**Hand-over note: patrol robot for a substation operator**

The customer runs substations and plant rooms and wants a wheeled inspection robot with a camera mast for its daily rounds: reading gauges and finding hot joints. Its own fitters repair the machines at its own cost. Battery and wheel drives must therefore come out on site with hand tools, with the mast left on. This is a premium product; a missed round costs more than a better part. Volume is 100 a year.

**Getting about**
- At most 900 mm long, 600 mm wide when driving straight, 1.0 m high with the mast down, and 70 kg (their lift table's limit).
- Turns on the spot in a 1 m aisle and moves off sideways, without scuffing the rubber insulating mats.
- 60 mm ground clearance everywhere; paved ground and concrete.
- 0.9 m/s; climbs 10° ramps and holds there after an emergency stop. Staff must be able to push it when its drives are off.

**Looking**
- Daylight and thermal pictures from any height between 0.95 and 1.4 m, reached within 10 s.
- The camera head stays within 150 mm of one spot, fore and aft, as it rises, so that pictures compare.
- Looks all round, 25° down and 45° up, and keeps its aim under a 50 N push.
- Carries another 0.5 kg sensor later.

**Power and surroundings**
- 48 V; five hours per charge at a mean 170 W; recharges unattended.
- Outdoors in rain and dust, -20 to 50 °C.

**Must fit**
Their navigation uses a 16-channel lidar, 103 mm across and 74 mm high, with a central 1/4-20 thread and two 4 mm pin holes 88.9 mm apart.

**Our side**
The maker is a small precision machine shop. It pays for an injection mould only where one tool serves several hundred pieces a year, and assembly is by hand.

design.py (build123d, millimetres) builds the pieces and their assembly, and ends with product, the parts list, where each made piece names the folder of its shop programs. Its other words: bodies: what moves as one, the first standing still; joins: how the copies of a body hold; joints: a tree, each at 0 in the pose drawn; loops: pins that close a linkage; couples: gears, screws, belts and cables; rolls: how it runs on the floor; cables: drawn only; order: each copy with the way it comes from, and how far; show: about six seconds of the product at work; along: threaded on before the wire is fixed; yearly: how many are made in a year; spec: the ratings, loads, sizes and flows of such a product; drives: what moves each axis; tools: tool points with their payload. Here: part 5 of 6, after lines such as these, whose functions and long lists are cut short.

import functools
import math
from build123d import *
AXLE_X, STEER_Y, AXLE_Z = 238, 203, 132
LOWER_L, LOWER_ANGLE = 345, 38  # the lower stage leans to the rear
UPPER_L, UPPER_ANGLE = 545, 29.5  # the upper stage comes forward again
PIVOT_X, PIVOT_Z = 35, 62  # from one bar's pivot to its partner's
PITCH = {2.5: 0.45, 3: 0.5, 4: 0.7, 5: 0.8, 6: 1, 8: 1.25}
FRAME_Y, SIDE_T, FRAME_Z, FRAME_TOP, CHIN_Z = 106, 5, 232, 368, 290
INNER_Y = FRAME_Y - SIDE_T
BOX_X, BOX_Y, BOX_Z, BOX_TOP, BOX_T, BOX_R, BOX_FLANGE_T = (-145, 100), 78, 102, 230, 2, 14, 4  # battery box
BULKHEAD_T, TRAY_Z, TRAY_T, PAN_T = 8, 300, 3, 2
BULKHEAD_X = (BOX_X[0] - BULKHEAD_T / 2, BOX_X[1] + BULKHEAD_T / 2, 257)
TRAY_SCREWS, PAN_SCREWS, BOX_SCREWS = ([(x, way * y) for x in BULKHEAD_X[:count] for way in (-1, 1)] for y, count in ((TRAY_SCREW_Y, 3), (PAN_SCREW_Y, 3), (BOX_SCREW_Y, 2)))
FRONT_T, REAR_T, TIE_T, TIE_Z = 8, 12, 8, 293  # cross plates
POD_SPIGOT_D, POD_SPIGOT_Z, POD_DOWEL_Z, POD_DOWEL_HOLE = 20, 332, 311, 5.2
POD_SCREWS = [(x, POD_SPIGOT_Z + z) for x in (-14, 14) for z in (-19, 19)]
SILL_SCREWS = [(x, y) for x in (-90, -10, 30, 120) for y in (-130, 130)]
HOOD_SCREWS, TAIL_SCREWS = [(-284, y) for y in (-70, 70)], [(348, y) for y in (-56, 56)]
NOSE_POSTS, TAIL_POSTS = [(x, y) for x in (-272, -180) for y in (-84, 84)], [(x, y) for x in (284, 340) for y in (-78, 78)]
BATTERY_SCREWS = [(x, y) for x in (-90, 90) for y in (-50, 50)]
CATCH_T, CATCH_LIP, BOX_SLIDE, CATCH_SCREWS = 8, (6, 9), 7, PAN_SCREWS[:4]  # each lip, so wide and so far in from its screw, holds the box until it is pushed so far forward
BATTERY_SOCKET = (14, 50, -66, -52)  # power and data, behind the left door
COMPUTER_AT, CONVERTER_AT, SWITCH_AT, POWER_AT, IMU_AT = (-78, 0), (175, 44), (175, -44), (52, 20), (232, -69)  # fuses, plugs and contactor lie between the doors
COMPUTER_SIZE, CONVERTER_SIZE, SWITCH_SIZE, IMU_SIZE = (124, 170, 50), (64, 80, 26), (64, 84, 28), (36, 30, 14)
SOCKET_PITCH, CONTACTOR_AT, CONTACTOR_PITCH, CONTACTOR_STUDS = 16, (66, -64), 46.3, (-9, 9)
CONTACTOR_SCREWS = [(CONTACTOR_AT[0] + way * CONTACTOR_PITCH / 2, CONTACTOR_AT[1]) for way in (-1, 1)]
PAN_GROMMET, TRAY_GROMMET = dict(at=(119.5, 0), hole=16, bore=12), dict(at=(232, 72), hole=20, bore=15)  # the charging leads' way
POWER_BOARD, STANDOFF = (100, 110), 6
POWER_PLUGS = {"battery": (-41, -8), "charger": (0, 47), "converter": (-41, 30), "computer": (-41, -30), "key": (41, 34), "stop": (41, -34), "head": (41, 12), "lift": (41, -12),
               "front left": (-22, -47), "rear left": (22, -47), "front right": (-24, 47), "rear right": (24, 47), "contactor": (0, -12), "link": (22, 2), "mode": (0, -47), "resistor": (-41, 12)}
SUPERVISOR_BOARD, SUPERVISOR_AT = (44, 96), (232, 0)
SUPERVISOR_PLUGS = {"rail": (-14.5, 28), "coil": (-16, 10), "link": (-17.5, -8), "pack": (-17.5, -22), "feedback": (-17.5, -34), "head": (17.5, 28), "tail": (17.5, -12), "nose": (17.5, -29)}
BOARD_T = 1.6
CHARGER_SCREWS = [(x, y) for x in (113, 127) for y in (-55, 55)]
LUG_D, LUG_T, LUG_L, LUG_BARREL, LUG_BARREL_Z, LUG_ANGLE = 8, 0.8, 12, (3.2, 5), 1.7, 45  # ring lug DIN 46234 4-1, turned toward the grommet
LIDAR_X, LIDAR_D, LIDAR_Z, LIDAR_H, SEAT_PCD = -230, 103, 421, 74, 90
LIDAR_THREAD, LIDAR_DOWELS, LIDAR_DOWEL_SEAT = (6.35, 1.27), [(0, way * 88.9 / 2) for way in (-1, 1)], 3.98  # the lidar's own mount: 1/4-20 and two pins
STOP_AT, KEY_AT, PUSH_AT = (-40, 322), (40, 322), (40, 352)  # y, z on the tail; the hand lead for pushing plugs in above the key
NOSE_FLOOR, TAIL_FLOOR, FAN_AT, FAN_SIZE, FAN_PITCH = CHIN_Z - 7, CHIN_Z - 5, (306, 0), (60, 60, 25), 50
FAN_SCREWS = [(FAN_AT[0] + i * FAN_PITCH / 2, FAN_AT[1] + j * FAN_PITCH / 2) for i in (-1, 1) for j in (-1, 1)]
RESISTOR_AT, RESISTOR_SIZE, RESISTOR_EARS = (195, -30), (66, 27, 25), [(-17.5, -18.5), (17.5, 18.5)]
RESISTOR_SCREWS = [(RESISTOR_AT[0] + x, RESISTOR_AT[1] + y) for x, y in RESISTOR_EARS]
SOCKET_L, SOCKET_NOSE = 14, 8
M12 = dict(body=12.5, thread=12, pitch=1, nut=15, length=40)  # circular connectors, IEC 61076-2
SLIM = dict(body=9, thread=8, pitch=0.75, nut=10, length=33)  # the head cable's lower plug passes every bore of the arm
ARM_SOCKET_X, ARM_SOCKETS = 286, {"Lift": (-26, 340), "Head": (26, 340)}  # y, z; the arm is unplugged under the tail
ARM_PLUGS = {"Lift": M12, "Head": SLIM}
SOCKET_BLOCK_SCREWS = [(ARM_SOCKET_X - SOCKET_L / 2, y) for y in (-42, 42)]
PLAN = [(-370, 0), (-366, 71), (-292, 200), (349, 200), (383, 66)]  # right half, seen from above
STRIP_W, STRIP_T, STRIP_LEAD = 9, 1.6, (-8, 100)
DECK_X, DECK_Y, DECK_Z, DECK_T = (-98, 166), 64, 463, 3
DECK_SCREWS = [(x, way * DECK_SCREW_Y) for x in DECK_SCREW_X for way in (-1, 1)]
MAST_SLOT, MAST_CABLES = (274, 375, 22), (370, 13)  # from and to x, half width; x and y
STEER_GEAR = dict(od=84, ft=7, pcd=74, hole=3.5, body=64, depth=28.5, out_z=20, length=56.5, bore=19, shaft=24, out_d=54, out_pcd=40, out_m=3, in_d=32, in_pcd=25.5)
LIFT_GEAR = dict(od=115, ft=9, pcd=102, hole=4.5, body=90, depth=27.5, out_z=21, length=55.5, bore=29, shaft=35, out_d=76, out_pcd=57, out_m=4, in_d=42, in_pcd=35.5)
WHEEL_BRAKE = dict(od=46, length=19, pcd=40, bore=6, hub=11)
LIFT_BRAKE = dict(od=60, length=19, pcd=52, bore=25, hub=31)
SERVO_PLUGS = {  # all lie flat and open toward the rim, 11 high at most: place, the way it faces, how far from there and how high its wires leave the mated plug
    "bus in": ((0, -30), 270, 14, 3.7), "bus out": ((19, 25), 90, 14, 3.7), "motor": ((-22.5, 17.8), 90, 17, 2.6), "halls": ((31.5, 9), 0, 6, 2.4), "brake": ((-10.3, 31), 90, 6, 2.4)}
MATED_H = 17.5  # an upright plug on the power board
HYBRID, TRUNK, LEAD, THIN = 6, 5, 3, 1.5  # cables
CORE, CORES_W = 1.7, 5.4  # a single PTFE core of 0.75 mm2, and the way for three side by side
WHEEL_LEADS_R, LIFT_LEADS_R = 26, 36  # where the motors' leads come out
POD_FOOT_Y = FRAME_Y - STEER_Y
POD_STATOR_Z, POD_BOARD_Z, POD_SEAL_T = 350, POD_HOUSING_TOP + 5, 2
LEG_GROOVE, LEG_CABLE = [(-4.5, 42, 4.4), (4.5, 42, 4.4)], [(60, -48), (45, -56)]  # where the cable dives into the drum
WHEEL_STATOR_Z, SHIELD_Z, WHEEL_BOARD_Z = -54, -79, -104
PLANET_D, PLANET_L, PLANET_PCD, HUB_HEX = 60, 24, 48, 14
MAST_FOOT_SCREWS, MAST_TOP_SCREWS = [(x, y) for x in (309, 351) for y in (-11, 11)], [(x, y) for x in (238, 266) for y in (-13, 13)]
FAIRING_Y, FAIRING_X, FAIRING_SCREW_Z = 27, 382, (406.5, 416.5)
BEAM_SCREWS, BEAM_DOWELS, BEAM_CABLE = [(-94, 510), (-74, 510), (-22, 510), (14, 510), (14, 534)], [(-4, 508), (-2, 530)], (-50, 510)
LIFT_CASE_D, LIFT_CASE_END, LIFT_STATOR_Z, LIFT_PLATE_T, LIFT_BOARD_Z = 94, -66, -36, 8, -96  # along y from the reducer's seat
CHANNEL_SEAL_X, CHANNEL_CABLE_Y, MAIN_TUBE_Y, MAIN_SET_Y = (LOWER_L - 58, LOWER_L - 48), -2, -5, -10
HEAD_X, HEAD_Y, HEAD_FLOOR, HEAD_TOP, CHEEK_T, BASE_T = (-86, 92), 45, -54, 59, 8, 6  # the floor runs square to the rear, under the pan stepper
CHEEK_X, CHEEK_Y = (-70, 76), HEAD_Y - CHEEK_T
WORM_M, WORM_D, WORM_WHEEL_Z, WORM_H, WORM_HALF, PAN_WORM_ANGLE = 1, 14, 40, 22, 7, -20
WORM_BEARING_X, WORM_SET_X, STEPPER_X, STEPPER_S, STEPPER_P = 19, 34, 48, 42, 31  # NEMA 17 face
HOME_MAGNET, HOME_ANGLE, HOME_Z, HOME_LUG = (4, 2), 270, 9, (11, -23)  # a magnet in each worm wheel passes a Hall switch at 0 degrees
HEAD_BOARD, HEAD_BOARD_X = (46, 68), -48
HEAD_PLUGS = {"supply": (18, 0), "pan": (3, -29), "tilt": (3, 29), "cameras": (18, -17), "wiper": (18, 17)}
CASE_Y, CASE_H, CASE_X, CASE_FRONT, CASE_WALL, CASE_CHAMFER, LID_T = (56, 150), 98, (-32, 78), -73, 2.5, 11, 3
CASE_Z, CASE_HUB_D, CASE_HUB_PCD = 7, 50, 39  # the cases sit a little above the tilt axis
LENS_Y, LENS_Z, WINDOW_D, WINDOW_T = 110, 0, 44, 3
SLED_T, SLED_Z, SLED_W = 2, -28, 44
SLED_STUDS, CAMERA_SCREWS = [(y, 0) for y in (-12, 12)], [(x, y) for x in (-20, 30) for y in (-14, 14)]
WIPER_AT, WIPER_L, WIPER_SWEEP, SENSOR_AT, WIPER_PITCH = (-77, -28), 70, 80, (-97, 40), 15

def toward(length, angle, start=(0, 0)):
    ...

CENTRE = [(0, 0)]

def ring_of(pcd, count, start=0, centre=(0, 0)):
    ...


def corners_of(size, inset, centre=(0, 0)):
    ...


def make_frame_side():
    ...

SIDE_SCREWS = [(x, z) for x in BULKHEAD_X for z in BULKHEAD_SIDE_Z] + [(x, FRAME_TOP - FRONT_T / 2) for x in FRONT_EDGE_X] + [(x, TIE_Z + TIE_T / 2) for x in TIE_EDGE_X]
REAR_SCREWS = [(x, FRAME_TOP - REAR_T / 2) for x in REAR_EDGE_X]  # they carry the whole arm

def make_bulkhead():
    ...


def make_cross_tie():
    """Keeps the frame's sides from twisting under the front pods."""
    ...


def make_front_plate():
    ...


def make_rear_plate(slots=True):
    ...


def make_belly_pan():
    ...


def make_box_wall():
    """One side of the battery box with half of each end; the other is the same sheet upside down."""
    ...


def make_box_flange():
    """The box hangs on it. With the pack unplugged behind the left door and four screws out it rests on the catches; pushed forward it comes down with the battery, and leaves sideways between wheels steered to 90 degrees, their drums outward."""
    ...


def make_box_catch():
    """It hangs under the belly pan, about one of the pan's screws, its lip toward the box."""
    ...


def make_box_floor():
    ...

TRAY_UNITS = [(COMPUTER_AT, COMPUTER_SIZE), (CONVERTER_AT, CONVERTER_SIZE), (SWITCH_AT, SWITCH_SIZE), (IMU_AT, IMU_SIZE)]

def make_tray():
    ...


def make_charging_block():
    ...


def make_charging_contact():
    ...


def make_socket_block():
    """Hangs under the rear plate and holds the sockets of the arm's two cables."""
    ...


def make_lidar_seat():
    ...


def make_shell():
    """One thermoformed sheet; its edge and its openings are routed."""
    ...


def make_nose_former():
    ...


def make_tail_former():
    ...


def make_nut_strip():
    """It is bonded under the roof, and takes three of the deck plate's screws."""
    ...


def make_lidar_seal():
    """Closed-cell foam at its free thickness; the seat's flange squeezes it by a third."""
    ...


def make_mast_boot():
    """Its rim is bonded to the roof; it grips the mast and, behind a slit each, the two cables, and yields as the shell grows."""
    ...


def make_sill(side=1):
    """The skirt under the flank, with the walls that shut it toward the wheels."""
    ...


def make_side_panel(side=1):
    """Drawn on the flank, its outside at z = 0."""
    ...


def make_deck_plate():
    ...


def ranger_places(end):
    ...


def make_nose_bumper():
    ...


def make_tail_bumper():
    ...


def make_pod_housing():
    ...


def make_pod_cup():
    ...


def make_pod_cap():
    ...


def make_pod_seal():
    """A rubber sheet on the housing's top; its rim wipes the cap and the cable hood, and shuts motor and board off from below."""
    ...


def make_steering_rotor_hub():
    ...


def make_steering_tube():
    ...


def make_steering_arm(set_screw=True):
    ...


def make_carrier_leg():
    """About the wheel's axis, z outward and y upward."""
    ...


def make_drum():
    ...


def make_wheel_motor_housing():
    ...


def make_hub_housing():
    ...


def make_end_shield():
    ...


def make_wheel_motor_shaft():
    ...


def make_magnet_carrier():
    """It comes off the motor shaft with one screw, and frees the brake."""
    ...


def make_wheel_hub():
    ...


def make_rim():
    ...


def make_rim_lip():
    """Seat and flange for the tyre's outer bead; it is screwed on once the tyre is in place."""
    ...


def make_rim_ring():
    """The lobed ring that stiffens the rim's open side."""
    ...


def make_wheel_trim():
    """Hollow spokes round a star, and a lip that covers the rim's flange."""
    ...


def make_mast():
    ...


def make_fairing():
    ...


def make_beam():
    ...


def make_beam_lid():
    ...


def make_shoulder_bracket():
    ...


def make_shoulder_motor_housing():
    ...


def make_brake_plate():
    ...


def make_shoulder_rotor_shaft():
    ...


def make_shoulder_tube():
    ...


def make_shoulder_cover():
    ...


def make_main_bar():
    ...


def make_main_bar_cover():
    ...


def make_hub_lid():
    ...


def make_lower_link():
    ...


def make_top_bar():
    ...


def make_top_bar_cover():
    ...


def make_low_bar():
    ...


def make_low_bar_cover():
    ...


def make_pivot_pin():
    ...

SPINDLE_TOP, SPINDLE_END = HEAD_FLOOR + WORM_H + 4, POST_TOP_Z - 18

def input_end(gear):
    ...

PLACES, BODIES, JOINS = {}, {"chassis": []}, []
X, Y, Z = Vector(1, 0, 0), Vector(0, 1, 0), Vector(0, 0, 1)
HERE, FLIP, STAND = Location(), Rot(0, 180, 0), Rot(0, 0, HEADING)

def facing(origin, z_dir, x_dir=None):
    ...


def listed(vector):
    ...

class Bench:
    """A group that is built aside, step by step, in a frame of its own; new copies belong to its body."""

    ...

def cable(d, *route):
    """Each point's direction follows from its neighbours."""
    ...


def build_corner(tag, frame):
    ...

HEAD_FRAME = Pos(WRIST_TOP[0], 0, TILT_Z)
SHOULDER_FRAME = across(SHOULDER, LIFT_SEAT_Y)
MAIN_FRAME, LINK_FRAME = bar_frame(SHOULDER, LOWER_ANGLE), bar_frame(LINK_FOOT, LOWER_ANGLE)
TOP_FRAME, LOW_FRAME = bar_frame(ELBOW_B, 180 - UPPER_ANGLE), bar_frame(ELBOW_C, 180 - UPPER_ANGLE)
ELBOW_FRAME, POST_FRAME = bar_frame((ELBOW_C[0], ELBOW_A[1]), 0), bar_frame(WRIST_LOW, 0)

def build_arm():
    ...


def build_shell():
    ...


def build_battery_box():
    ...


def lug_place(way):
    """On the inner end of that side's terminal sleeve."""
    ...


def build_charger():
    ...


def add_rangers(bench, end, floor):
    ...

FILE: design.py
def build_robot():
    robot = Bench("robot", "chassis")
    robot.put("Frame side", Pos(0, INNER_Y, 0))
    robot.step([robot.copy("Bulkhead", Pos(x, 0, 0)) for x in BULKHEAD_X] + [robot.copy(piece) for piece in ("Cross tie", "Front plate", "Rear plate")], -Y, 10)
    for side in (1, -1):
        if side < 0:
            robot.put("Frame side", Pos(0, -FRAME_Y, 0), -Y, 10)
        robot.screws("Button screw M4x12", side * FRAME_Y, SIDE_SCREWS, side, "y")
        robot.screws("Button screw M6x16", side * FRAME_Y, REAR_SCREWS, side, "y")
    pan = robot.put("Belly pan", HERE, -Z, 10)
    robot.step([robot.copy("Box catch", Pos(x, y, FRAME_Z - PAN_T) * Rot(0, 0, 180 * (y < 0))) for x, y in CATCH_SCREWS], -Z, 10)
    robot.screws("Button screw M4x16", FRAME_Z - PAN_T - CATCH_T, CATCH_SCREWS, -1)
    robot.screws("Button screw M4x8", FRAME_Z - PAN_T, PAN_SCREWS[4:], -1)
    robot.put("Pan grommet", Pos(*PAN_GROMMET["at"], FRAME_Z), -Z, 8, snap=pan)
    robot.fit(build_charger(), -Z, 10)
    robot.screws("Tapping screw 3.5x13", FRAME_Z, CHARGER_SCREWS)
    robot.put("Brake resistor", Pos(*RESISTOR_AT, FRAME_Z), Z, 150)
    robot.screws("Cap screw M4x12", FRAME_Z + 3, RESISTOR_SCREWS, deep=15)
    robot.several("Nut M4", [facing((*p, FRAME_Z - PAN_T), -Z) for p in RESISTOR_SCREWS], 10)
    sockets = Bench("arm sockets", "chassis")
    block = sockets.put("Socket block")
    for piece, at in zip(("Lift socket", "Slim head socket"), ARM_SOCKETS.values()):
        sockets.put(piece, facing((ARM_SOCKET_X, *at), X), X, 18, glue=block)
    robot.fit(sockets, -Z, 30)
    robot.screws("Cap screw M4x12", FRAME_TOP - REAR_T - 4, SOCKET_BLOCK_SCREWS, -1)

    for end, x in (("front", -AXLE_X), ("rear", AXLE_X)):
        for hand, side in (("left", -1), ("right", 1)):
            robot.fit(build_corner(f"{end} {hand}", Pos(x, side * STEER_Y, 0) * Rot(0, 0, 90 - 90 * side)), Y * side, 40)
            robot.screws("Cap screw M6x16", side * INNER_Y, [(x + u, z) for u, z in POD_SCREWS], -side, "y")

    robot.fit(build_battery_box(), [-X * BOX_SLIDE, -Z * 75])
    robot.screws("Button screw M4x12", BOX_TOP - BOX_FLANGE_T, BOX_SCREWS, -1)
    tray, top = Bench("electronics", "chassis"), TRAY_Z + TRAY_T
    plate = tray.put("Tray")
    tray.put("Tray grommet", Pos(*TRAY_GROMMET["at"], top), Y, 35, snap=plate)
    JOINS.extend([nut, plate, "press"] for nut in tray.several("Clinch nut M4", [facing((*p, TRAY_Z), -Z) for p in CONTACTOR_SCREWS], 5))
    tray.put("Contactor", Pos(*CONTACTOR_AT, top), Z, 10)
    tray.screws("Cap screw M4x10", top + 4, CONTACTOR_SCREWS, deep=45)
    tray.step([tray.copy(piece, Pos(*at, top) * Rot(0, 0, 180 * (at != IMU_AT))) for piece, (at, size) in zip(("Computer", "DC converter", "Switch and radio", "Inertial unit"), TRAY_UNITS)], Z, 10)
    tray.screws("Cap screw M3x8", TRAY_Z, [p for at, size in TRAY_UNITS for p in corners_of(size, 6, at)], -1)
    tray.board("Power board", Pos(*POWER_AT, top), "Standoff M3x6+6", corners_of(POWER_BOARD, 5))
    tray.board("Supervisor board", Pos(*SUPERVISOR_AT, top), "Standoff M3x6+6", corners_of(SUPERVISOR_BOARD, 4))
    robot.fit(tray, Z, 75)
    robot.screws("Button screw M4x8", top, TRAY_SCREWS)

    for side, hand in ((-1, "Left"), (1, "Right")):
        robot.put(f"{hand} sill", HERE, Z, 170)
    robot.screws("Tapping screw 3.5x13", FRAME_Z - PAN_T, SILL_SCREWS, -1)
    robot.fit(build_shell(), Z, 160)
    robot.screws("Cap screw M3x12", FRAME_TOP - FRONT_T, HOOD_SCREWS, -1)
    robot.several("Nylon washer M3", [Pos(*p, FRAME_TOP - REAR_T) * FLIP for p in TAIL_SCREWS], 4)
    robot.screws("Cap screw M3x16", FRAME_TOP - REAR_T - 0.5, TAIL_SCREWS, -1)
    robot.put("Deck plate", HERE, Z, 10)
    robot.screws("Sunk screw M3x10", DECK_Z + DECK_T, DECK_SCREWS)

    scanner = Bench("scanner", "chassis", Pos(LIDAR_X, 0, 0))
    seat = scanner.put("Lidar seat", Pos(0, 0, FRAME_TOP))
    for p in LIDAR_DOWELS:
        scanner.put("Dowel 4x10", Pos(*p, LIDAR_Z - 5.5), Z, 8, press=seat)
    scanner.unit([("Lidar", None), ("Lidar window", None)], Pos(0, 0, LIDAR_Z), Z, 10)
    scanner.put("Lidar screw", Pos(0, 0, LIDAR_Z - 5) * FLIP, -Z, 15)
    robot.fit(scanner, Z, 80)
    robot.screws("Cap screw M4x16", FRAME_TOP - FRONT_T, ring_of(SEAT_PCD, 4, 45, (LIDAR_X, 0)), -1)

    robot.fit(build_arm(), Z, 100)
    robot.screws("Cap screw M8x30", FRAME_TOP - REAR_T, MAST_FOOT_SCREWS, -1)
    for name, at in ARM_SOCKETS.items():
        robot.put(f"{name} plug", facing((ARM_SOCKET_X, *at), X), X, 12)
    robot.put("Fairing", HERE, X, 170)
    robot.screws("Button screw M4x30", FAIRING_X, [(0, z) for z in FAIRING_SCREW_Z], 1, "x")

    robot.put("Nose bumper", HERE, [-Z * 24, -X * 12, -Z * 48, -X * 220])
    robot.screws("Cap screw M4x12", FRAME_TOP - FRONT_T - 4, NOSE_POSTS, -1, deep=75)
    add_rangers(robot, "nose", NOSE_FLOOR)
    tail = Bench("tail", "chassis")
    bumper, push = tail.put("Tail bumper"), facing((PLAN[-1][0] - 1, *PUSH_AT), X)
    tail.put("Push socket", push, X, 18, glue=bumper)
    tail.put("Push socket cap", push, X, 12)
    for name, top_part, at in (("Emergency stop", "head", STOP_AT), ("Key switch", "lock", KEY_AT)):
        place = facing((PLAN[-1][0] - 1, *at), X, Z)
        tail.unit([(f"{name} body", None), (f"{name} {top_part}", None)], place, X, 42)
        tail.put(f"{name} nut", place, [-X * 40, Z * 70])
    tail.put("Fan", Pos(*FAN_AT, TAIL_FLOOR + 3), Z, 85)
    tail.screws("Tapping screw 3.5x13", TAIL_FLOOR, FAN_SCREWS, -1)
    add_rangers(tail, "tail", TAIL_FLOOR)
    robot.fit(tail, X, 125)
    robot.screws("Cap screw M4x12", FRAME_TOP - REAR_T - 4, TAIL_POSTS, -1, deep=70)
    return robot


ROBOT = build_robot()


# ================================================================ cables
# 48 V battery rail, 25 A: pack (15 cells, 54.8 V full) -> power board (main fuse); the charging contacts feed it 4 A through a fuse and diodes.
#   The pack's own board reports charge, current and cell temperatures on CAN and switches the charge; under 5 C it first gives the dock's current to its 100 W heating pads.
# 48 V control rail, 6 A, behind its fuse and the key switch (off, run, push): the converter, the supervisor board and the safe rail.
# 48 V safe rail, 1.2 A, behind a 2 A fuse and the stop button's first contact: every brake coil, and the logic and gate drivers of every servo board.
#   The second contact, in series with the key at "run", feeds the contactor's coil. So the button cuts the bridges off the pack, shuts them and closes the brakes, whatever the motors generate.
#   That contact also charges the drive rail's 1320 uF through a diode and a 100 ohm PTC (0.55 A at most). The supervisor board grounds the coil only once the rail is within 2.5 V
#   of the pack (0.6 s), and only if the contactor's auxiliary contact showed it open. It also senses the dock's voltage.
#   The key at "push" leaves the contactor open and feeds the push socket on the tail, from the pack or the charging contacts. While the button on the hand lead is pressed,
#   it passes this on to a wire of its own, which lifts the four wheel brakes (0.6 A); the lift's cable lacks that wire.
# 48 V drive rail, 16 A, behind the contactor: four corner cables and the lift cable with a 7 A fuse each, the head's converter on the supervisor board with one of 2 A; all carry CAN.
#   Above 56 V the power board's chopper puts the 20 ohm resistor on it, which takes 157 W; 15 degrees downhill at full speed gives 110 W.
# Each servo board drives one motor (5.5 A, 15 A peak; lift 9 A) through a 30 A plug and three cores of 0.75 mm2, reads its Hall sensors and ring magnet, and switches its brake.
# The steering board passes both rails, the release wire and CAN on to the wheel board: two power cores and a bundle of four thin ones, loose and unsheathed,
#   which twist through the steering tube between the board's bush and the tube's seal. Leads go through their bores with crimped contacts, which then click into their housings.
# 24 V rail, 8 A, from the converter: computer, switch and radio, inertial unit, lidar, light strips and fan, 61 W in all.
# 12 V rail, 0.3 A, from the supervisor board: four range sensors, which report on CAN; at an obstacle or a missing floor their switching outputs make it stop the drives.
# 24 V head rail, 1.2 A behind a 1.5 A fuse, from the supervisor board once the contactor is shut: the head board with both stepper drivers, their encoders and home switches, the wiper, the cameras and the light sensor.
#   Without it the worms hold.
# The head cable has twelve cores, as the slip ring has ways: 24 V, CAN, and two pairs of Ethernet from the switch to each camera. It unplugs under the tail and under the head.


def plug(board, at, height=8):
    """Where a cable leaves an upright plug."""
    return [tuple((board * Pos(*at, BOARD_T + height + rise)).position) for rise in (0, 2)]


def flat_plug(board, name, *steps):
    """Points near one of a servo board's plugs, each so far out, to its left and above the wires' exit; the exit and the contacts come last."""
    at, angle, reach, height = SERVO_PLUGS[name]
    mouth = board * Pos(*toward(reach, angle, at), BOARD_T + height) * Rot(0, 0, angle)
    return [tuple((mouth * Pos(*step)).position) for step in (*steps, (0, 0, 0), (-reach - 2, 0, 0))]


def socket(unit, number, count):
    """A socket's face, the end of the plug in it and the lead's bend upward; all but the inertial unit's look forward."""
    (x, y), size = unit
    way = 1 if (x, y) == IMU_AT else -1
    return [(x + way * (size[0] / 2 + out), y + SOCKET_PITCH * (number - (count - 1) / 2), TRAY_Z + TRAY_T + size[2] * 0.4 + rise) for out, rise in ((3, 0), (18, 0), (29, 5), (34, 17))]


def cores(bench, *route):
    """Three single cores side by side along x."""
    for shift in (-CORE, 0, CORE):
        cable(CORE, *[[body, listed(Vector(p) + Vector(bench.way(X)) * shift)] for body, p in route])


def wire_servo(bench, board, **leads):
    """The leads of the motor, its Hall sensors and the brake come round the edge of the board."""
    for name, start in leads.items():
        way = -1 if name == "motor" else 1
        route = bench.route(bench.body, *start, *flat_plug(board, name, (-2, way * 13, -5.7), (4.5, way * 10, -4), (5.5, way * 3.5, -1)))
        cores(bench, *route) if name == "motor" else cable(THIN, *route)


def rear_leads(r, coils, face, brake):
    """Motor and Hall leads run from the coils through the bush at radius r, and on round the brake; its own leave its rim."""
    out, low = brake["od"] / 2 + 7, face - brake["length"] - 3
    return {"motor": [(r, -0.4, coils), (r, -0.4, face - 3), (*toward(out + 2, 25), face - 13), (*toward(out + 1, 55), low)],
            "halls": [(r, 1.5, coils), (r, 1.5, face - 3), *[(*toward(out + 11, angle), z) for angle, z in ((30, face - 10), (70, face - 14), (110, low))]],
            "brake": [(*toward(brake["od"] / 2 + step, 45), face - 12 - step / 2) for step in (0, 8)]}

def wire_robot():
    body, power = Bench("cables", "chassis"), Pos(*POWER_AT, TRAY_Z + TRAY_T + STANDOFF)
    computer, converter, switch, imu = TRAY_UNITS

    def fixed(d, *points):
        cable(d, *body.route("chassis", *points))

    def outlet(name):
        """The wires stand upright from their contacts to well above the mated plug."""
        return [plug(power, POWER_PLUGS[name], height)[0] for height in (3, MATED_H + 8)]

    def inlet(name):
        return [plug(Pos(*SUPERVISOR_AT, TRAY_Z + TRAY_T + STANDOFF), SUPERVISOR_PLUGS[name], height)[0] for height in (3, MATED_H + 8)]

    def span(d, start, end, top=360):
        """A lead that arches over the tray between two upright ends."""
        (x0, y0, z0), (x1, y1, z1) = start[-1], end[-1]
        share = min(0.3, 24 / math.hypot(x1 - x0, y1 - y0))
        fixed(d, *start, *[(x0 + (x1 - x0) * t, y0 + (y1 - y0) * t, top) for t in (share, 1 - share)], *end[::-1])

    pack_y, (gx, gy), (px, py), (cx, cy) = sum(BATTERY_SOCKET[2:]) / 2, TRAY_GROMMET["at"], PAN_GROMMET["at"], CONTACTOR_AT
    span(7, [(4, pack_y, 298), (4, pack_y, 336)], outlet("battery"), 366)
    span(LEAD, [(21, pack_y, 298), (21, pack_y, 350)], inlet("pack"), 378)
    for way in (-1, 1):
        crimp = [tuple((lug_place(way) * Pos(LUG_L + out, 0, LUG_BARREL_Z)).position) for out in (0, 7)]
        span(LEAD, [*crimp, (px + 7, way * 7, 211), (px, way * 2, 222), (px, way * 2, 238), (150, 36 + way * 2, 262), (214, gy + way * 2, 272), *[(gx + way * 2, gy + 2, z) for z in (292, 312, 334)]], outlet("charger"))
    span(4, [(RESISTOR_AT[0] - RESISTOR_SIZE[0] / 2, RESISTOR_AT[1], FRAME_Z + 14), (144, -14, 252), (160, 28, 268), (214, gy - 9, 274), *[(gx, gy - 3, z) for z in (292, 312, 338)]], outlet("resistor"), 366)
    for y in CONTACTOR_STUDS:
        fixed(4, *outlet("contactor"), (52 + y / 2, -4, 358), (52 + y / 2, -30, 364), (cx - 4.5, cy + y, TRAY_Z + TRAY_T + 54))
    for name, y in zip(("feedback", "coil"), CONTACTOR_STUDS):
        span(LEAD, [(cx + 17.6, cy + y, 338), (cx + 30, cy + y, 342)], inlet(name), 354)
    span(LEAD, outlet("link"), inlet("link"))
    span(TRUNK, outlet("head"), inlet("rail"))
    span(4, outlet("converter"), socket(converter, 4, 5))
    span(LEAD, outlet("computer"), socket(computer, 2, 6), 363)
    span(4, socket(converter, 0, 5), socket(computer, 3, 6), 364)
    span(LEAD, socket(converter, 1, 5), socket(switch, 4, 5), 346)
    span(4, socket(switch, 3, 5), socket(computer, 1, 6), 372)
    span(LEAD, [*socket(imu, 0, 1), (260, IMU_AT[1], 345)], socket(computer, 0, 6), 368)
    span(LEAD, socket(converter, 2, 5), socket(imu, 0, 1), 346)
    for d, y, start in ((TRUNK, -3, socket(switch, 2, 5)), (LEAD, 3, socket(converter, 2, 5))):  # the lidar's data and its 24 V
        fixed(d, *start, (96, 12 * y, 368), (20, 8 * y, 382), (-140, y, 372), (-164, y, 350), (-192, y, 346), (LIDAR_X + 28, y, 372), (LIDAR_X + 28, y, 400), (LIDAR_X + 28, y, LIDAR_Z))
    rear, (lift_at, head_at) = ARM_SOCKET_X - SOCKET_L, ARM_SOCKETS.values()
    for port in (0, 1):  # the head cable's Ethernet tails
        span(LEAD, socket(switch, port, 5), [(rear, *head_at), (rear - 24, head_at[0] - 3, head_at[1] + 4)], 352)
    fixed(LEAD, *inlet("head")[:1], (250, 28, 328), (260, *head_at), (rear, *head_at))
    span(TRUNK, outlet("lift"), [(rear, *lift_at), (rear - 24, *lift_at)], 356)
    for side in (-1, 1):
        fixed(LEAD, *socket(converter, 3, 5), (100, 56, 362), (70, side * 70, 388), (STRIP_LEAD[0], side * (STRIP_LEAD[1] - 1), 400), (STRIP_LEAD[0], side * STRIP_LEAD[1], 437))
    fixed(LEAD, *socket(converter, 3, 5), (130, 60, 348), (210, 58, 344), (256, 54, 318), (FAN_AT[0] - FAN_SIZE[0] / 2, 18, TAIL_FLOOR + 22))
    for name, (y, z) in (("stop", STOP_AT), ("key", KEY_AT), ("mode", (KEY_AT[0] + 5, KEY_AT[1]))):
        span(4, outlet(name), [(PLAN[-1][0] - 39, y, z), (310, y, z), (266, y, z + 2), (244, y, 340)], 358)
    fixed(LEAD, (PLAN[-1][0] - 1 - SOCKET_L, *PUSH_AT), (346, 40, 351), (332, 40, 340), (335, 40, 331), (PLAN[-1][0] - 39, 40, 329))  # from the push socket to the key switch
    for x, y in ranger_places("nose"):
        span(LEAD, [(x, y, NOSE_FLOOR), (x, y, 304), (-184, 1.4 * y, 330), (-162, 1.4 * y, 348), (-140, y, 376)], inlet("nose"), 380)
    for x, y in ranger_places("tail"):
        fixed(LEAD, (x, y, TAIL_FLOOR), (x - 2, y, 296), (340, 1.3 * y, 305), (290, 1.3 * y, 312), (266, 1.2 * y, 332), (256, y / 2 - 6, 350), *inlet("tail")[::-1])

    for end, x in (("front", -AXLE_X), ("rear", AXLE_X)):
        for hand, side in (("left", -1), ("right", 1)):
            tag = f"{end} {hand}"
            pod = Bench("cables", "chassis", Pos(x, side * STEER_Y, 0) * Rot(0, 0, 90 - 90 * side))
            wheel = Bench("cables", f"{tag} fork", pod.frame * facing((0, 0, AXLE_Z), Y, -X))
            upper, lower = Pos(0, 0, POD_BOARD_Z), Pos(0, 0, WHEEL_BOARD_Z) * FLIP
            along = [(10, 20 + side * 62, 360), (-30, side * 80, 362), (-140, side * 84, 360), (-164, side * 78, 344), (-180, side * 68, 336), (x + 32, side * 68, 334)] if x < 0 else [(96, 20 + side * 50, 358), (x - 42, side * 58, 346)]
            cable(TRUNK, *body.route("chassis", *outlet(tag), *along, (x, side * 86, POD_SPIGOT_Z)),
                  *pod.route("chassis", (0, POD_FOOT_Y, POD_SPIGOT_Z), (0, -66, POD_SPIGOT_Z), (0, -55, 344), (0, -57, 360), *flat_plug(upper, "bus in", (12, 0, -3.5))))
            cores(pod, *pod.route("chassis", *flat_plug(upper, "bus out", (0, 12, 5), (4.5, 9, 3), (5, 3.5, 0.8))[::-1], (6, 22, 381.5), (2, 8, 381), (0, 0, 373), (0, 0, 360)),
                  *pod.route(wheel.body, (0, 0, 296), (0, 0, 283), (0, -9, 276), (0, -24, 276), (0, -39, 276), (0, -47.5, 269), (0, -48, 250), (0, -48, AXLE_Z + 76)),
                  *wheel.route(wheel.body, *[(0, *p) for p in LEG_CABLE], (0, 43, -80), (-18, 45, -98), (-47, 14, -108), (-42, -28, -109), *flat_plug(lower, "bus in", (6, -16, 0), (7, -6, 0))))
            wire_servo(pod, upper, **{name: [(*toward(r, angle), POD_STATOR_Z + z) for r, z in ((25, 14.5), (29, 17))] for name, angle in (("motor", 112), ("halls", 38))})
            wire_servo(wheel, lower, **rear_leads(WHEEL_LEADS_R, WHEEL_STATOR_Z - 14.5, SHIELD_Z, WHEEL_BRAKE))

    shoulder, board = Bench("cables", "chassis", SHOULDER_FRAME * Rot(0, 0, 30)), Pos(0, 0, LIFT_BOARD_Z) * FLIP
    wire_servo(shoulder, board, **rear_leads(LIFT_LEADS_R, LIFT_STATOR_Z - 18.5, LIFT_CASE_END, LIFT_BRAKE))

    def up_the_mast(name, way):
        (x, z), y = BEAM_CABLE, 2.8 * way
        return body.route("chassis", (ARM_SOCKET_X + ARM_PLUGS[name]["length"], *ARM_SOCKETS[name]), (346, 19 * way, 340), *[(MAST_CABLES[0], MAST_CABLES[1] * way, z) for z in (358, 384, 404, 418)], (330, 8 * way, 460), (290, y, 491), (270, y, 492), (200, y, 492),
                          (60, y - 10, 508), (x + 18, y - 10, z), (x - y, -24, z), (x - y, -62, z), (x - y - 4, -88, z + 20), (x - y - 6, -112, z + 25))

    cable(TRUNK, *up_the_mast("Lift", -1), *body.route("chassis", (-30, -116, 562), (-27, -121, 600)), *shoulder.route("chassis", *flat_plug(board, "bus in", (8, 4, -8))))
    main, elbow, top, head = (Bench("cables", None, frame) for frame in (MAIN_FRAME, ELBOW_FRAME, TOP_FRAME, HEAD_FRAME))
    cable(HYBRID, *up_the_mast("Head", 1), *body.route("chassis", (BEAM_CABLE[0] - 13, -142, BEAM_CABLE[1] + 26)), *main.route("chassis", (-8, -172, -22), (0, -165, 0), (0, -135, 0)),
          *main.route("main bar", (0, -16, 0), (0.5, -5, 0), (16, 9, 0), (46, 5, 0), (76, 0, 0), *[(x, CHANNEL_CABLE_Y, 0) for x in CHANNEL_SEAL_X], (LOWER_L - 20, -4.5, 0), (LOWER_L, -4.5, -4)), *elbow.route("elbow", (-8, -2, -3), (PIVOT_X - 14, -1, 0), (PIVOT_X, 14, 0)),
          *top.route("top bar", (0, 60, 0), (14, 74, 0), (56, 70, 0), (UPPER_L - 82, 64, 0), (UPPER_L - 64, 50, 0), (UPPER_L - 56, 22, 12)),
          *head.route("post", (40, 4, SPINDLE_END - 18), (22, 0, SPINDLE_END - 19)))
    cable(TRUNK, *head.route("post", (0, 0, SPINDLE_END + SOCKET_L), (0, 0, SPINDLE_TOP - 20)))

    deck = Pos(HEAD_BOARD_X, 0, HEAD_FLOOR + STANDOFF)
    cable(LEAD, *head.route("head", (0, 0, SPINDLE_TOP + 4), (-6, 0, SPINDLE_TOP + 9), (-24, 0, SPINDLE_TOP + 5), *plug(deck, HEAD_PLUGS["supply"])[::-1]))
    cable(LEAD, *head.route("head", *plug(deck, HEAD_PLUGS["pan"]), (-34, -30, -24), (30, -28, -24), (58, -24, -28), (*toward(61, PAN_WORM_ANGLE + 5.6), -32)))
    cable(LEAD, *head.route("head", *plug(deck, HEAD_PLUGS["tilt"]), (-46, 20, -10), (-34, -14, 30), (40, -18, 32), (70, -16, 27), (74, CHEEK_Y - WORM_H - 21, 27)))
    cable(THIN, *head.route("head", *plug(deck, HEAD_PLUGS["pan"]), (-36, -31, -30), (-16, -26, -38), (-5, -23, HEAD_FLOOR + HOME_Z)))
    cable(THIN, *head.route("head", *plug(deck, HEAD_PLUGS["tilt"]), (-44, 29, -12), (-36, 28, -1), (-26.5, CHEEK_Y - HOME_Z, 0)))
    for side, y, back in ((-1, -14, 50), (1, -6, 38)):
        supply, network = [*plug(deck, HEAD_PLUGS["cameras"]), (-16, y, -22)], [(0, 0, SPINDLE_TOP + 4), (1, y / 2, -19)]
        for start, x, rise in ((supply, -2, 0), (network, 1.5, 3)):
            cable(LEAD, *head.route("head", *start), *head.route("cameras", (x + 1, y, -13), (x, y + side * 8, rise - 2), (x, side * 52, rise - 1), (x, side * 62, rise - 1), (14, side * 75, rise), (52, side * 77, 4 + rise), (64, side * 94, CASE_Z + rise),
                                                                 (back + 12, side * LENS_Y, CASE_Z + rise), (back + 4, side * LENS_Y, CASE_Z + rise)))
    cable(LEAD, *head.route("head", *plug(deck, HEAD_PLUGS["wiper"]), (-16, 4, -19)),
          *head.route("cameras", (2, -10, -14), (3, -20, 2), (1.5, -52, -1.5), (1.5, -62, -1.5), (2, -72, -8), (-10, WIPER_AT[0], WIPER_AT[1] + CASE_Z), (CASE_FRONT + 50, WIPER_AT[0], WIPER_AT[1] + CASE_Z)))
    cable(2, *head.route("cameras", (CASE_FRONT + 8, SENSOR_AT[0], SENSOR_AT[1] + CASE_Z), (-50, SENSOR_AT[0], SENSOR_AT[1] + CASE_Z - 2), (-30, SENSOR_AT[0], CASE_Z + 36), (52, -100, CASE_Z + 35), (62, -LENS_Y, 20), (54, -LENS_Y, CASE_Z + 2)))


wire_robot()


# ================================================================ pieces
AL6061, AL5052, AL7075, NYLON, ALLOY, STAINLESS = "aluminium 6061-T6", "aluminium 5052-H32", "aluminium 7075-T6", "PA12", "alloy steel 42CrMo4", "stainless steel 303"
GREY, LIGHT, SLATE, DARK, BLACK = "#929396 paint", "#c4c5c7 paint", "#6b6c6f paint", "#34373b paint", "black paint"
MOULDED = "#6b6c6f plastic"
SILVER, ANODISED, BARE, STEEL = "#a2a3a5 anodised aluminium", "#6f7073 anodised aluminium", "aluminium", "bright steel"
STEER_UNIT, LIFT_UNIT = "strain wave reducer, hollow unit 17, 100 to 1, 24 N m, bore 19", "strain wave reducer, hollow unit 25, 160 to 1, 67 N m, bore 29"
SMALL_MOTOR_UNIT = "frameless servo motor 60 x 10, 48 V, 0.5 N m, with Hall sensors"
LARGE_MOTOR_UNIT = "frameless servo motor 85 x 13, 48 V, 1.4 N m, with Hall sensors"
WHEEL_UNIT = "planetary reducer 60 x 24, two stages, 25 to 1, 25 N m"
WHEEL_BRAKE_UNIT, LIFT_BRAKE_UNIT = "spring-applied brake 0.5 N m, 48 V 7 W, bore 6, 46 x 19", "hollow spring-applied brake 1 N m, 48 V 9 W, bore 25, 60 x 19"
PAN_STEPPER, TILT_STEPPER = "NEMA 17 stepper motor with encoder, 42 x 25, 0.14 N m", "NEMA 17 stepper motor with encoder, 42 x 39, 0.26 N m"
SLIP_RING, WIPER_MOTOR = "capsule slip ring 12.5 mm, 12 ways of 2 A, for 100 Mbit Ethernet", "sealed wiper gear motor 20 mm with encoder and park switch, 24 V, 0.2 N m"
LIDAR, LIGHT_STRIP = "16-channel lidar 103 x 74, 24 V 9 W", "flexible LED light strip, 9 wide, 24 V 4 W"
STOP_BUTTON, KEY_SWITCH = "one-piece emergency stop button for a 22 mm hole, 2 NC, 60 V 2 A", "one-piece key switch for a 22 mm hole, three positions, two poles, 60 V 10 A"
STANDARDS = {"Cap": "ISO4762", "Button": "ISO7380", "Sunk": "ISO10642", "Set": "ISO4026", "Tapping": "TAPPING"}


def made(folder, material, finish):
    return {"folder": folder, "material": material, "finish": finish}


def bought(name, material, finish, grams, threads=None):
    return {"bought": name, "material": material, "finish": finish, "grams": grams, **({"threads": threads} if threads else {})}


def tapped(d, points, level, depth, male=False, pitch=None):
    return [{"male": male, "d": d, "pitch": pitch or PITCH[d], "from": listed((*p, level)), "to": listed((*p, level + depth))} for p in points]


def output_threads(gear):
    return tapped(gear["out_m"], ring_of(gear["out_pcd"], 12), gear["out_z"], -1.5 * gear["out_m"])


def unit_threads(size):
    return tapped(3, corners_of(size, 6), 0, 7)


def standard(piece):
    kind, *words = piece.split()
    if kind == "Bearing":
        return {"bought": f"BEARING {words[0]}"}
    if kind == "Standoff":
        length, stud = (int(n) for n in words[0][3:].split("+"))
        threads = tapped(3, CENTRE, 0, -stud, True) + tapped(3, CENTRE, length, -min(length - 1, 6))
        return bought(f"brass standoff M3, {length} long with a stud of {stud}", "brass", "brass", round(0.2 * length + 0.3, 1), threads)
    return {"bought": f"{STANDARDS[kind]} {words[1]}"}


PANEL_THREAD, NUT_THREAD = tapped(22, CENTRE, -0.5, -12.5, True, 1.5), tapped(22, CENTRE, -3, -6, False, 1.5)
SOCKET_THREAD, SLIM_SOCKET_THREAD = (tapped(size["thread"], CENTRE, 0, SOCKET_NOSE, True, size["pitch"]) for size in (M12, SLIM))
PLUG_THREAD, SLIM_PLUG_THREAD = (tapped(size["thread"], CENTRE, 1, SOCKET_NOSE - 1, False, size["pitch"]) for size in (M12, SLIM))
TAPE, SEALANT = "self-adhesive closed-cell EPDM foam tape", "neutral-cure silicone sealant"

PIECES = {
    "Frame side": made("frame_side", AL5052, DARK),
    "Bulkhead": made("bulkhead", AL6061, BARE),
    "Cross tie": made("cross_tie", AL6061, BARE),
    "Front plate": made("front_plate", AL6061, BARE),
    "Rear plate": made("rear_plate", AL6061, BARE),
    "Belly pan": made("belly_pan", AL5052, DARK),
    "Box wall": made("box_wall", AL5052, DARK),
    "Box floor": made("box_floor", AL5052, DARK),
    "Box flange": made("box_flange", AL5052, DARK),
    "Box catch": made("box_catch", AL6061, ANODISED),
    "Tray": made("tray", AL5052, BARE),
    "Charging block": made("charging_block", NYLON, DARK),
    "Charging contact": made("charging_contact", "copper", "nickel"),
    "Socket block": made("socket_block", NYLON, "grey plastic"),
    "Lidar seat": made("lidar_seat", AL6061, ANODISED),
    "Shell": made("shell", "ASA", GREY),
    "Nose former": made("nose_former", NYLON, "black plastic"),
    "Tail former": made("tail_former", NYLON, "black plastic"),
    "Nut strip": made("nut_strip", AL5052, BARE),
    "Lidar seal": made("lidar_seal", "foam", "black rubber"),
    "Mast boot": made("mast_boot", "rubber EPDM", "black rubber"),
    "Left sill": made("left_sill", NYLON, GREY),
    "Right sill": made("right_sill", NYLON, GREY),
    "Left side panel": made("left_side_panel", "galvanised steel DX51D", GREY),
    "Right side panel": made("right_side_panel", "galvanised steel DX51D", GREY),
    "Deck plate": made("deck_plate", AL5052, LIGHT),
    "Nose bumper": made("nose_bumper", NYLON, DARK),
    "Tail bumper": made("tail_bumper", NYLON, DARK),
    "Pod housing": made("pod_housing", AL6061, ANODISED),
    "Pod cup": made("pod_cup", "ASA", MOULDED),
    "Pod cap": made("pod_cap", "ASA", MOULDED),
    "Pod seal": made("pod_seal", "rubber EPDM", "black rubber"),
    "Steering rotor hub": made("steering_rotor_hub", AL6061, BARE),
    "Steering tube": made("steering_tube", AL6061, BARE),
    "Steering arm": made("steering_arm", AL6061, ANODISED),
    "Carrier leg": made("carrier_leg", AL6061, ANODISED),
    "Drum": made("drum", AL5052, SLATE),
    "Wheel motor housing": made("wheel_motor_housing", AL6061, ANODISED),
    "Hub housing": made("hub_housing", AL6061, ANODISED),
    "End shield": made("end_shield", AL6061, BARE),
    "Wheel motor shaft": made("wheel_motor_shaft", ALLOY, STEEL),
    "Magnet carrier": made("magnet_carrier", AL6061, BARE),
    "Wheel hub": made("wheel_hub", STAINLESS, STEEL),
    "Rim": made("rim", AL5052, BLACK),
    "Rim lip": made("rim_lip", AL6061, BLACK),
    "Rim ring": made("rim_ring", AL5052, BLACK),
    "Wheel trim": made("wheel_trim", "ASA", MOULDED),
    "Mast": made("mast", AL6061, ANODISED),
    "Fairing": made("fairing", NYLON, GREY),
    "Beam": made("beam", AL6061, SILVER),
    "Beam lid": made("beam_lid", AL5052, SILVER),
    "Shoulder bracket": made("shoulder_bracket", AL6061, SILVER),
    "Shoulder motor housing": made("shoulder_motor_housing", AL6061, BARE),
    "Brake plate": made("brake_plate", AL6061, BARE),
    "Shoulder rotor shaft": made("shoulder_rotor_shaft", AL7075, BARE),
    "Shoulder tube": made("shoulder_tube", AL6061, BARE),
    "Shoulder cover": made("shoulder_cover", NYLON, SLATE),
    "Main bar": made("main_bar", AL6061, SILVER),
    "Main bar cover": made("main_bar_cover", NYLON, GREY),
    "Hub lid": made("hub_lid", NYLON, GREY),
    "Lower link": made("lower_link", AL6061, SILVER),
    "Top bar": made("top_bar", AL6061, SILVER),
    "Top bar cover": made("top_bar_cover", AL6061, SILVER),
    "Low bar": made("low_bar", AL6061, SILVER),
    "Low bar cover": made("low_bar_cover", NYLON, GREY),
    "Pivot pin": made("pivot_pin", STAINLESS, STEEL),
    "Elbow pin": made("elbow_pin", STAINLESS, STEEL),
    "Eye spacer": made("eye_spacer", STAINLESS, STEEL),
    "Pivot cap": made("pivot_cap", AL6061, SILVER),
    "Gear sector": made("gear_sector", ALLOY, "blackened steel"),
    "Sector pin": made("sector_pin", ALLOY, "zinc steel"),
    "Sector shaft": made("sector_shaft", ALLOY, "zinc steel"),
    "Elbow bracket": made("elbow_bracket", AL6061, SILVER),
    "Elbow lid": made("elbow_lid", AL6061, SILVER),
    "Elbow cover": made("elbow_cover", NYLON, GREY),
    "Post": made("post", AL6061, SILVER),
    "Post cover": made("post_cover", AL5052, GREY),
    "Pan spindle": made("pan_spindle", AL7075, ANODISED),
    "Head base": made("head_base", AL6061, SILVER),
    "Head skirt": made("head_skirt", NYLON, GREY),
    "Left cheek": made("left_cheek", AL6061, SILVER),
    "Right cheek": made("right_cheek", AL6061, SILVER),
    "Head cover": made("head_cover", NYLON, GREY),
    "Worm bracket": made("worm_bracket", AL6061, BARE),
    "Worm": made("worm", ALLOY, STEEL),
    "Worm wheel": made("worm_wheel", "phosphor bronze", "bronze"),
    "Tilt shaft": made("tilt_shaft", AL7075, ANODISED),
    "Case hub": made("case_hub", AL6061, ANODISED),
    "Left camera case": made("left_camera_case", "aluminium 6063-T6", GREY),
    "Right camera case": made("right_camera_case", "aluminium 6063-T6", GREY),
    "Left bezel": made("left_bezel", AL6061, GREY),
    "Right bezel": made("right_bezel", AL6061, GREY),
    "Case gasket": made("case_gasket", "foam", "black rubber"),
    "Case lid": made("case_lid", AL5052, GREY),
    "Camera sled": made("camera_sled", AL5052, BARE),
    "Hood": made("hood", AL5052, LIGHT),
    "Wiper arm": made("wiper_arm", NYLON, DARK),
    "Spacer ring": made("spacer_ring", STAINLESS, STEEL),
    "Servo board": made("servo_board", "FR4", "green"),
    "Power board": made("power_board", "FR4", "green"),
    "Supervisor board": made("supervisor_board", "FR4", "green"),
    "Head board": made("head_board", "FR4", "green"),
    "Tyre": bought("foam-filled tyre 264 x 76 for a 196 rim", "rubber", "dark grey rubber", 900),
    "Left light strip": bought(LIGHT_STRIP, "TPU", "#19e3f2 plastic", 22),
    "Right light strip": bought(LIGHT_STRIP, "TPU", "#19e3f2 plastic", 22),
    "Steering reducer housing": bought(STEER_UNIT, "alloy steel", "grey steel", 680),
    "Steering reducer output": bought(STEER_UNIT, "bearing steel", "bright steel", 200, output_threads(STEER_GEAR)),
    "Steering wave generator": bought(STEER_UNIT, "alloy steel", "bright steel", 120, tapped(3, ring_of(STEER_GEAR["in_pcd"], 6), input_end(STEER_GEAR), 4.5)),
    "Lift reducer housing": bought(LIFT_UNIT, "alloy steel", "grey steel", 1428),
    "Lift reducer output": bought(LIFT_UNIT, "bearing steel", "bright steel", 420, output_threads(LIFT_GEAR)),
    "Lift wave generator": bought(LIFT_UNIT, "alloy steel", "bright steel", 200, tapped(3, ring_of(LIFT_GEAR["in_pcd"], 6), input_end(LIFT_GEAR), 4.5)),
    "Steering stator": bought(SMALL_MOTOR_UNIT, "laminated silicon steel and copper", "copper", 138),
    "Steering rotor": bought(SMALL_MOTOR_UNIT, "steel ring with neodymium magnets", "nickel", 54),
    "Wheel stator": bought(SMALL_MOTOR_UNIT, "laminated silicon steel and copper", "copper", 138),
    "Wheel rotor": bought(SMALL_MOTOR_UNIT, "steel ring with neodymium magnets", "nickel", 54),
    "Lift stator": bought(LARGE_MOTOR_UNIT, "laminated silicon steel and copper", "copper", 335),
    "Lift rotor": bought(LARGE_MOTOR_UNIT, "steel ring with neodymium magnets", "nickel", 120),
    "Wheel brake body": bought(WHEEL_BRAKE_UNIT, "mild steel S235", "zinc steel", 160),
    "Wheel brake disc": bought(WHEEL_BRAKE_UNIT, "steel with friction lining", "grey steel", 14),
    "Lift brake body": bought(LIFT_BRAKE_UNIT, "mild steel S235", "zinc steel", 220),
    "Lift brake disc": bought(LIFT_BRAKE_UNIT, "steel with friction lining", "grey steel", 30),
    "Planetary reducer case": bought(WHEEL_UNIT, "alloy steel", "blackened steel", 300, tapped(3, ring_of(PLANET_PCD, 4, 45), 0, 6)),
    "Planetary reducer sun": bought(WHEEL_UNIT, "alloy steel", "bright steel", 9),
    "Planetary reducer carrier": bought(WHEEL_UNIT, "alloy steel", "bright steel", 80),
    "Encoder ring magnet": bought("encoder ring magnet 25 x 16 x 4, magnetised across", "neodymium", "nickel", 8.7),
    "Wheel encoder magnet": bought("encoder ring magnet 25 x 10 x 3, magnetised across", "neodymium", "nickel", 9.3),
    "Lead bush": bought("rubber cable bush for a 7 hole, bore 5, 7 long", "rubber", "black rubber", 0.2),
    "Long lead bush": bought("rubber cable bush for a 7 hole, bore 5, 9 long", "rubber", "black rubber", 0.3),
    "Head cable bush": bought("slit rubber cable seal for a 12 bore, cable 6, 5 long", "rubber", "black rubber", 0.6),
    "Hub seal": bought("rotary shaft seal 28 x 40 x 7, type A, nbr", "rubber", "black rubber", 9.9),
    "Pan stepper": bought(PAN_STEPPER, "steel", "blackened steel", 150, tapped(3, corners_of((STEPPER_P, STEPPER_P), 0), 0, -4.5)),
    "Pan stepper shaft": bought(PAN_STEPPER, "steel", "bright steel", 5),
    "Tilt stepper": bought(TILT_STEPPER, "steel", "blackened steel", 240, tapped(3, corners_of((STEPPER_P, STEPPER_P), 0), 0, -4.5)),
    "Tilt stepper shaft": bought(TILT_STEPPER, "steel", "bright steel", 5),
    "Slip ring case": bought(SLIP_RING, "pa6", "black plastic", 6),
    "Slip ring rotor": bought(SLIP_RING, "pa6", "black plastic", 3),
    "Wiper gearmotor": bought(WIPER_MOTOR, "steel", "zinc steel", 45, tapped(2.5, ring_of(WIPER_PITCH, 2), 0, -4)),
    "Wiper gearmotor shaft": bought(WIPER_MOTOR, "steel", "bright steel", 1.7),
    "Wiper blade": bought("wiper rubber, 52 long", "rubber", "black rubber", 1),
    "Lidar": bought(LIDAR, "aluminium", "#7fa6cf paint", 760, tapped(LIDAR_THREAD[0], CENTRE, 0, 9, pitch=LIDAR_THREAD[1])),
    "Lidar window": bought(LIDAR, "PC", "#35219a plastic", 70),
    "Battery": bought("LiFePO4 battery pack 48 V 20 Ah, self-heating, with CAN protection board (charge counter, charge switch), thermistors and 40 A fuse",
                      "lithium iron phosphate cells in a case", "#25407a plastic", 8600, tapped(6, BATTERY_SCREWS, 0, 10)),
    "Computer": bought("fanless computer 24 V 35 W with Ethernet and CAN", "aluminium", "black paint", 1050, unit_threads(COMPUTER_SIZE)),
    "DC converter": bought("DC-DC converter 48 V to 24 V 200 W", "aluminium", "aluminium", 240, unit_threads(CONVERTER_SIZE)),
    "Switch and radio": bought("Ethernet switch with wireless bridge 24 V 6 W", "ABS", "grey plastic", 160, unit_threads(SWITCH_SIZE)),
    "Inertial unit": bought("inertial measuring unit 24 V 1 W, CAN", "aluminium", "orange paint", 25, unit_threads(IMU_SIZE)),
    "Emergency stop body": bought(STOP_BUTTON, "pa6", "yellow plastic", 26, PANEL_THREAD),
    "Emergency stop head": bought(STOP_BUTTON, "pa6", "red plastic", 14),
    "Emergency stop nut": bought(STOP_BUTTON, "pa6", "black plastic", 3, NUT_THREAD),
    "Key switch body": bought(KEY_SWITCH, "pa6", "black plastic", 26, PANEL_THREAD),
    "Key switch lock": bought(KEY_SWITCH, "zinc", "chrome", 12),
    "Key switch nut": bought(KEY_SWITCH, "pa6", "black plastic", 3, NUT_THREAD),
    "Zoom camera": bought("zoom camera block 25 x, Ethernet, 24 V 5 W", "aluminium", "black paint", 300, tapped(3, CAMERA_SCREWS, SLED_Z, 5)),
    "Thermal camera": bought("thermal camera core 640 x 512, Ethernet, 24 V 3 W", "aluminium", "black paint", 220, tapped(3, CAMERA_SCREWS, SLED_Z, 5)),
    "Glass window": bought("tinted glass window 44 x 3", "glass", "#3b3d40 plastic", 11),
    "Germanium window": bought("germanium window 44 x 3, coated", "germanium", "#3b3d40 plastic", 24),
    "Light sensor": bought("daylight sensor 6 mm, potted", "PC", "black plastic", 1),
    "Circlip 25": bought("shaft circlip DIN 471 25 x 1.2, groove 23.9 x 1.3", "spring steel", "blackened spring steel", 1.8),
    "Circlip 20": bought("shaft circlip DIN 471 20 x 1.2, groove 19 x 1.3", "spring steel", "blackened spring steel", 1.3),
    "Circlip 10": bought("circlip for a 10 mm shaft, DIN 471", "spring steel", "blackened spring steel", 0.4),
    "Elbow cap": bought("rubber-coated end cap 30 x 4, nbr", "rubber", "black rubber", 3),
    "Weld stud M4": bought("aluminium weld stud M4 x 8, ISO 13918 PT", "aluminium 5052-H32", "aluminium", 0.3, tapped(4, CENTRE, -1, -7, True)),
    "Flange nut M4": bought("stainless flange nut M4", "stainless steel 304", "bright steel", 1.3, tapped(4, CENTRE, 0, 4.6)),
    "Nut M4": {"bought": "ISO4032 M4"},
    "Terminal sleeve": bought("nickel-plated brass spacer 4.3 x 7 x 4", "brass", "nickel", 0.8),
    "Ring lug": bought("tinned copper ring lug DIN 46234 4-1", "copper", "nickel", 0.6),
    "Clinch nut M4": {"bought": "CLINCH M4"},
    "Insert M3": {"bought": "INSERT M3x4"},
    "Dowel 5x16": {"bought": "ISO2338 5x16"},
    "Dowel 4x10": {"bought": "ISO2338 4x10"},
    "Dowel 4x12": {"bought": "ISO2338 4x12"},
    "Lidar screw": bought("socket cap screw 1/4-20 UNC x 1/2, with a locking patch", "stainless steel 304", "bright steel", 6, tapped(LIDAR_THREAD[0], CENTRE, 0, -12.7, True, LIDAR_THREAD[1])),
    "Gasket shim": bought("shim washer DIN 988 3 x 6 x 1", "stainless steel 304", "bright steel", 0.17),
    "Door magnet": {"bought": "MAGNET 8x2"},
    "Contactor": bought("sealed DC contactor 100 A with an auxiliary contact, coil 48 V 6 W", "pa6", "black plastic", 190),
    "Pan grommet": bought("rubber grommet for a 16 mm hole, 16 x 12, 2 mm panel", "rubber", "black rubber", 1.3) | {"flexible": True},
    "Tray grommet": bought("rubber grommet for a 20 mm hole, 20 x 15, 3 mm panel", "rubber", "black rubber", 2.2) | {"flexible": True},
    "Hatch seal": bought(f"{TAPE} 4 x 1.5", "foam", "black rubber", 0.6),
    "Drum seal": bought(f"{TAPE} 5 x 3", "foam", "black rubber", 0.8),
    "Cable potting": bought(SEALANT, "silicone", "black rubber", 1.3),
    "Groove potting": bought(SEALANT, "silicone", "black rubber", 1.7),
    "Left door seal": bought(f"{TAPE} 2.5 x 1.5, extra soft", "foam", "black rubber", 0.3),
    "Right door seal": bought(f"{TAPE} 2.5 x 1.5, extra soft", "foam", "black rubber", 0.3),
    "Shoulder seal": bought(f"{TAPE} 5 x 1.5", "foam", "black rubber", 0.3),
    "Cheek seal": bought(f"{TAPE} 8 x 1.5", "foam", "black rubber", 0.2),
    "Roof seal": bought(f"{TAPE} 8 x 1.5, extra soft", "foam", "black rubber", 0.2),
    "Floor seal": bought(f"{TAPE} 4 x 1.5", "foam", "black rubber", 0.1),
    "Channel seal": bought("slit cable sealing block 15 x 15 x 10, soft EPDM, cable 6", "rubber EPDM", "black rubber", 2),
    "Steering tube seal": bought("slit rubber cable seal for a 12 bore, three cores, 5 long", "rubber", "black rubber", 0.6),
    "Tilt shaft seal": bought("slit rubber cable seal for a 16 bore, three leads, 5 long", "rubber", "black rubber", 0.9),
    "Board bush": bought("rubber cable bush for a 16 hole in a 1.6 panel, three cores", "rubber", "black rubber", 0.6),
    "Tube bush": bought("dry-running polymer sleeve bearing 16 x 18 x 10", "acetal (POM)", "grey plastic", 0.8),
    "Nylon washer M3": {"bought": "NYLON M3"},
    "Home magnet": {"bought": "MAGNET 4x2"},
    "Home switch": bought("potted Hall switch with a screw lug, 3.3 V", "pa6", "black plastic", 2),
    "Brake resistor": bought("aluminium-housed resistor 20 ohm 100 W", "aluminium", "gold anodised aluminium", 115),
    "Fan": bought("fan 60 x 25 with filter mat, IP68, 24 V 3 W", "pa6", "black plastic", 65),
    "Range sensor": bought("sealed time-of-flight range sensor, 8 x 8 zones over 45 degrees, 4 m, CAN and switching output, 12 V 0.6 W", "PC", "black plastic", 18),
    "Head socket": bought("sealed M12 socket, 12 ways, 30 V 1.5 A", "brass", "nickel", 9, SOCKET_THREAD),
    "Slim head socket": bought("sealed miniature screw-lock socket, 2 power and 10 signal ways, 30 V 3 A", "brass", "nickel", 5, SLIM_SOCKET_THREAD),
    "Head plug": bought("sealed miniature screw-lock cable plug, 10 across, 2 power and 10 signal ways, 30 V 3 A", "brass", "nickel", 8, SLIM_PLUG_THREAD),
    "Angled head plug": bought("sealed angled M12 cable plug, 12 ways, 30 V 1.5 A", "pa6", "black plastic", 14, PLUG_THREAD),
    "Lift socket": bought("sealed M12 hybrid socket, 2 power and 4 signal ways, 60 V 12 A", "brass", "nickel", 9, SOCKET_THREAD),
    "Lift plug": bought("sealed M12 hybrid cable plug, 2 power and 4 signal ways, 60 V 12 A", "pa6", "black plastic", 14, PLUG_THREAD),
    "Push socket": bought("sealed M12 socket, 4 ways, 60 V 4 A", "brass", "nickel", 9, SOCKET_THREAD),
    "Push socket cap": bought("sealed screw cap for an M12 socket", "pa6", "black plastic", 3, PLUG_THREAD),
}
PIECES |= {piece: standard(piece) for piece in PLACES if piece not in PIECES}


def copies(shape, piece):
    return [place * shape for place in PLACES[piece]]


if __name__ == "__main__":
    assembly = Compound(children=[
        *copies(make_frame_side(), "Frame side"),  # Frame side
        *copies(make_bulkhead(), "Bulkhead"),  # Bulkhead
        *copies(make_cross_tie(), "Cross tie"),  # Cross tie
        *copies(make_front_plate(), "Front plate"),  # Front plate
        *copies(make_rear_plate(), "Rear plate"),  # Rear plate
        *copies(make_belly_pan(), "Belly pan"),  # Belly pan
        *copies(make_box_wall(), "Box wall"),  # Box wall
        *copies(make_box_floor(), "Box floor"),  # Box floor
        *copies(make_box_flange(), "Box flange"),  # Box flange
        *copies(make_box_catch(), "Box catch"),  # Box catch
        *copies(make_tray(), "Tray"),  # Tray
        *copies(make_charging_block(), "Charging block"),  # Charging block
        *copies(make_charging_contact(), "Charging contact"),  # Charging contact
        *copies(make_socket_block(), "Socket block"),  # Socket block
        *copies(make_lidar_seat(), "Lidar seat"),  # Lidar seat
        *copies(make_shell(), "Shell"),  # Shell
        *copies(make_nose_former(), "Nose former"),  # Nose former
        *copies(make_tail_former(), "Tail former"),  # Tail former
        *copies(make_nut_strip(), "Nut strip"),  # Nut strip
        *copies(make_lidar_seal(), "Lidar seal"),  # Lidar seal
        *copies(make_mast_boot(), "Mast boot"),  # Mast boot
        *copies(make_sill(-1), "Left sill"),  # Left sill
        *copies(make_sill(1), "Right sill"),  # Right sill
        *copies(make_side_panel(-1), "Left side panel"),  # Left side panel
        *copies(make_side_panel(1), "Right side panel"),  # Right side panel
        *copies(make_deck_plate(), "Deck plate"),  # Deck plate
        *copies(make_nose_bumper(), "Nose bumper"),  # Nose bumper
        *copies(make_tail_bumper(), "Tail bumper"),  # Tail bumper
        *copies(make_pod_housing(), "Pod housing"),  # Pod housing
        *copies(make_pod_cup(), "Pod cup"),  # Pod cup
        *copies(make_pod_cap(), "Pod cap"),  # Pod cap
        *copies(make_pod_seal(), "Pod seal"),  # Pod seal
        *copies(make_steering_rotor_hub(), "Steering rotor hub"),  # Steering rotor hub
        *copies(make_steering_tube(), "Steering tube"),  # Steering tube
        *copies(make_steering_arm(), "Steering arm"),  # Steering arm
        *copies(make_carrier_leg(), "Carrier leg"),  # Carrier leg
        *copies(make_drum(), "Drum"),  # Drum
        *copies(make_wheel_motor_housing(), "Wheel motor housing"),  # Wheel motor housing
        *copies(make_hub_housing(), "Hub housing"),  # Hub housing
        *copies(make_end_shield(), "End shield"),  # End shield
        *copies(make_wheel_motor_shaft(), "Wheel motor shaft"),  # Wheel motor shaft

        *copies(make_magnet_carrier(), "Magnet carrier"),  # Magnet carrier
        *copies(make_wheel_hub(), "Wheel hub"),  # Wheel hub
        *copies(make_rim(), "Rim"),  # Rim
        *copies(make_rim_lip(), "Rim lip"),  # Rim lip
        *copies(make_rim_ring(), "Rim ring"),  # Rim ring
        *copies(make_wheel_trim(), "Wheel trim"),  # Wheel trim
        *copies(make_mast(), "Mast"),  # Mast
        *copies(make_fairing(), "Fairing"),  # Fairing
        *copies(make_beam(), "Beam"),  # Beam
        *copies(make_beam_lid(), "Beam lid"),  # Beam lid
        *copies(make_shoulder_bracket(), "Shoulder bracket"),  # Shoulder bracket
        *copies(make_shoulder_motor_housing(), "Shoulder motor housing"),  # Shoulder motor housing
        *copies(make_brake_plate(), "Brake plate"),  # Brake plate
        *copies(make_shoulder_rotor_shaft(), "Shoulder rotor shaft"),  # Shoulder rotor shaft
        *copies(make_shoulder_tube(), "Shoulder tube"),  # Shoulder tube
        *copies(make_shoulder_cover(), "Shoulder cover"),  # Shoulder cover
        *copies(make_main_bar(), "Main bar"),  # Main bar
        *copies(make_main_bar_cover(), "Main bar cover"),  # Main bar cover
        *copies(make_hub_lid(), "Hub lid"),  # Hub lid
        *copies(make_lower_link(), "Lower link"),  # Lower link
        *copies(make_top_bar(), "Top bar"),  # Top bar
        *copies(make_top_bar_cover(), "Top bar cover"),  # Top bar cover
        *copies(make_low_bar(), "Low bar"),  # Low bar
        *copies(make_low_bar_cover(), "Low bar cover"),  # Low bar cover
        *copies(make_pivot_pin(), "Pivot pin"),  # Pivot pin
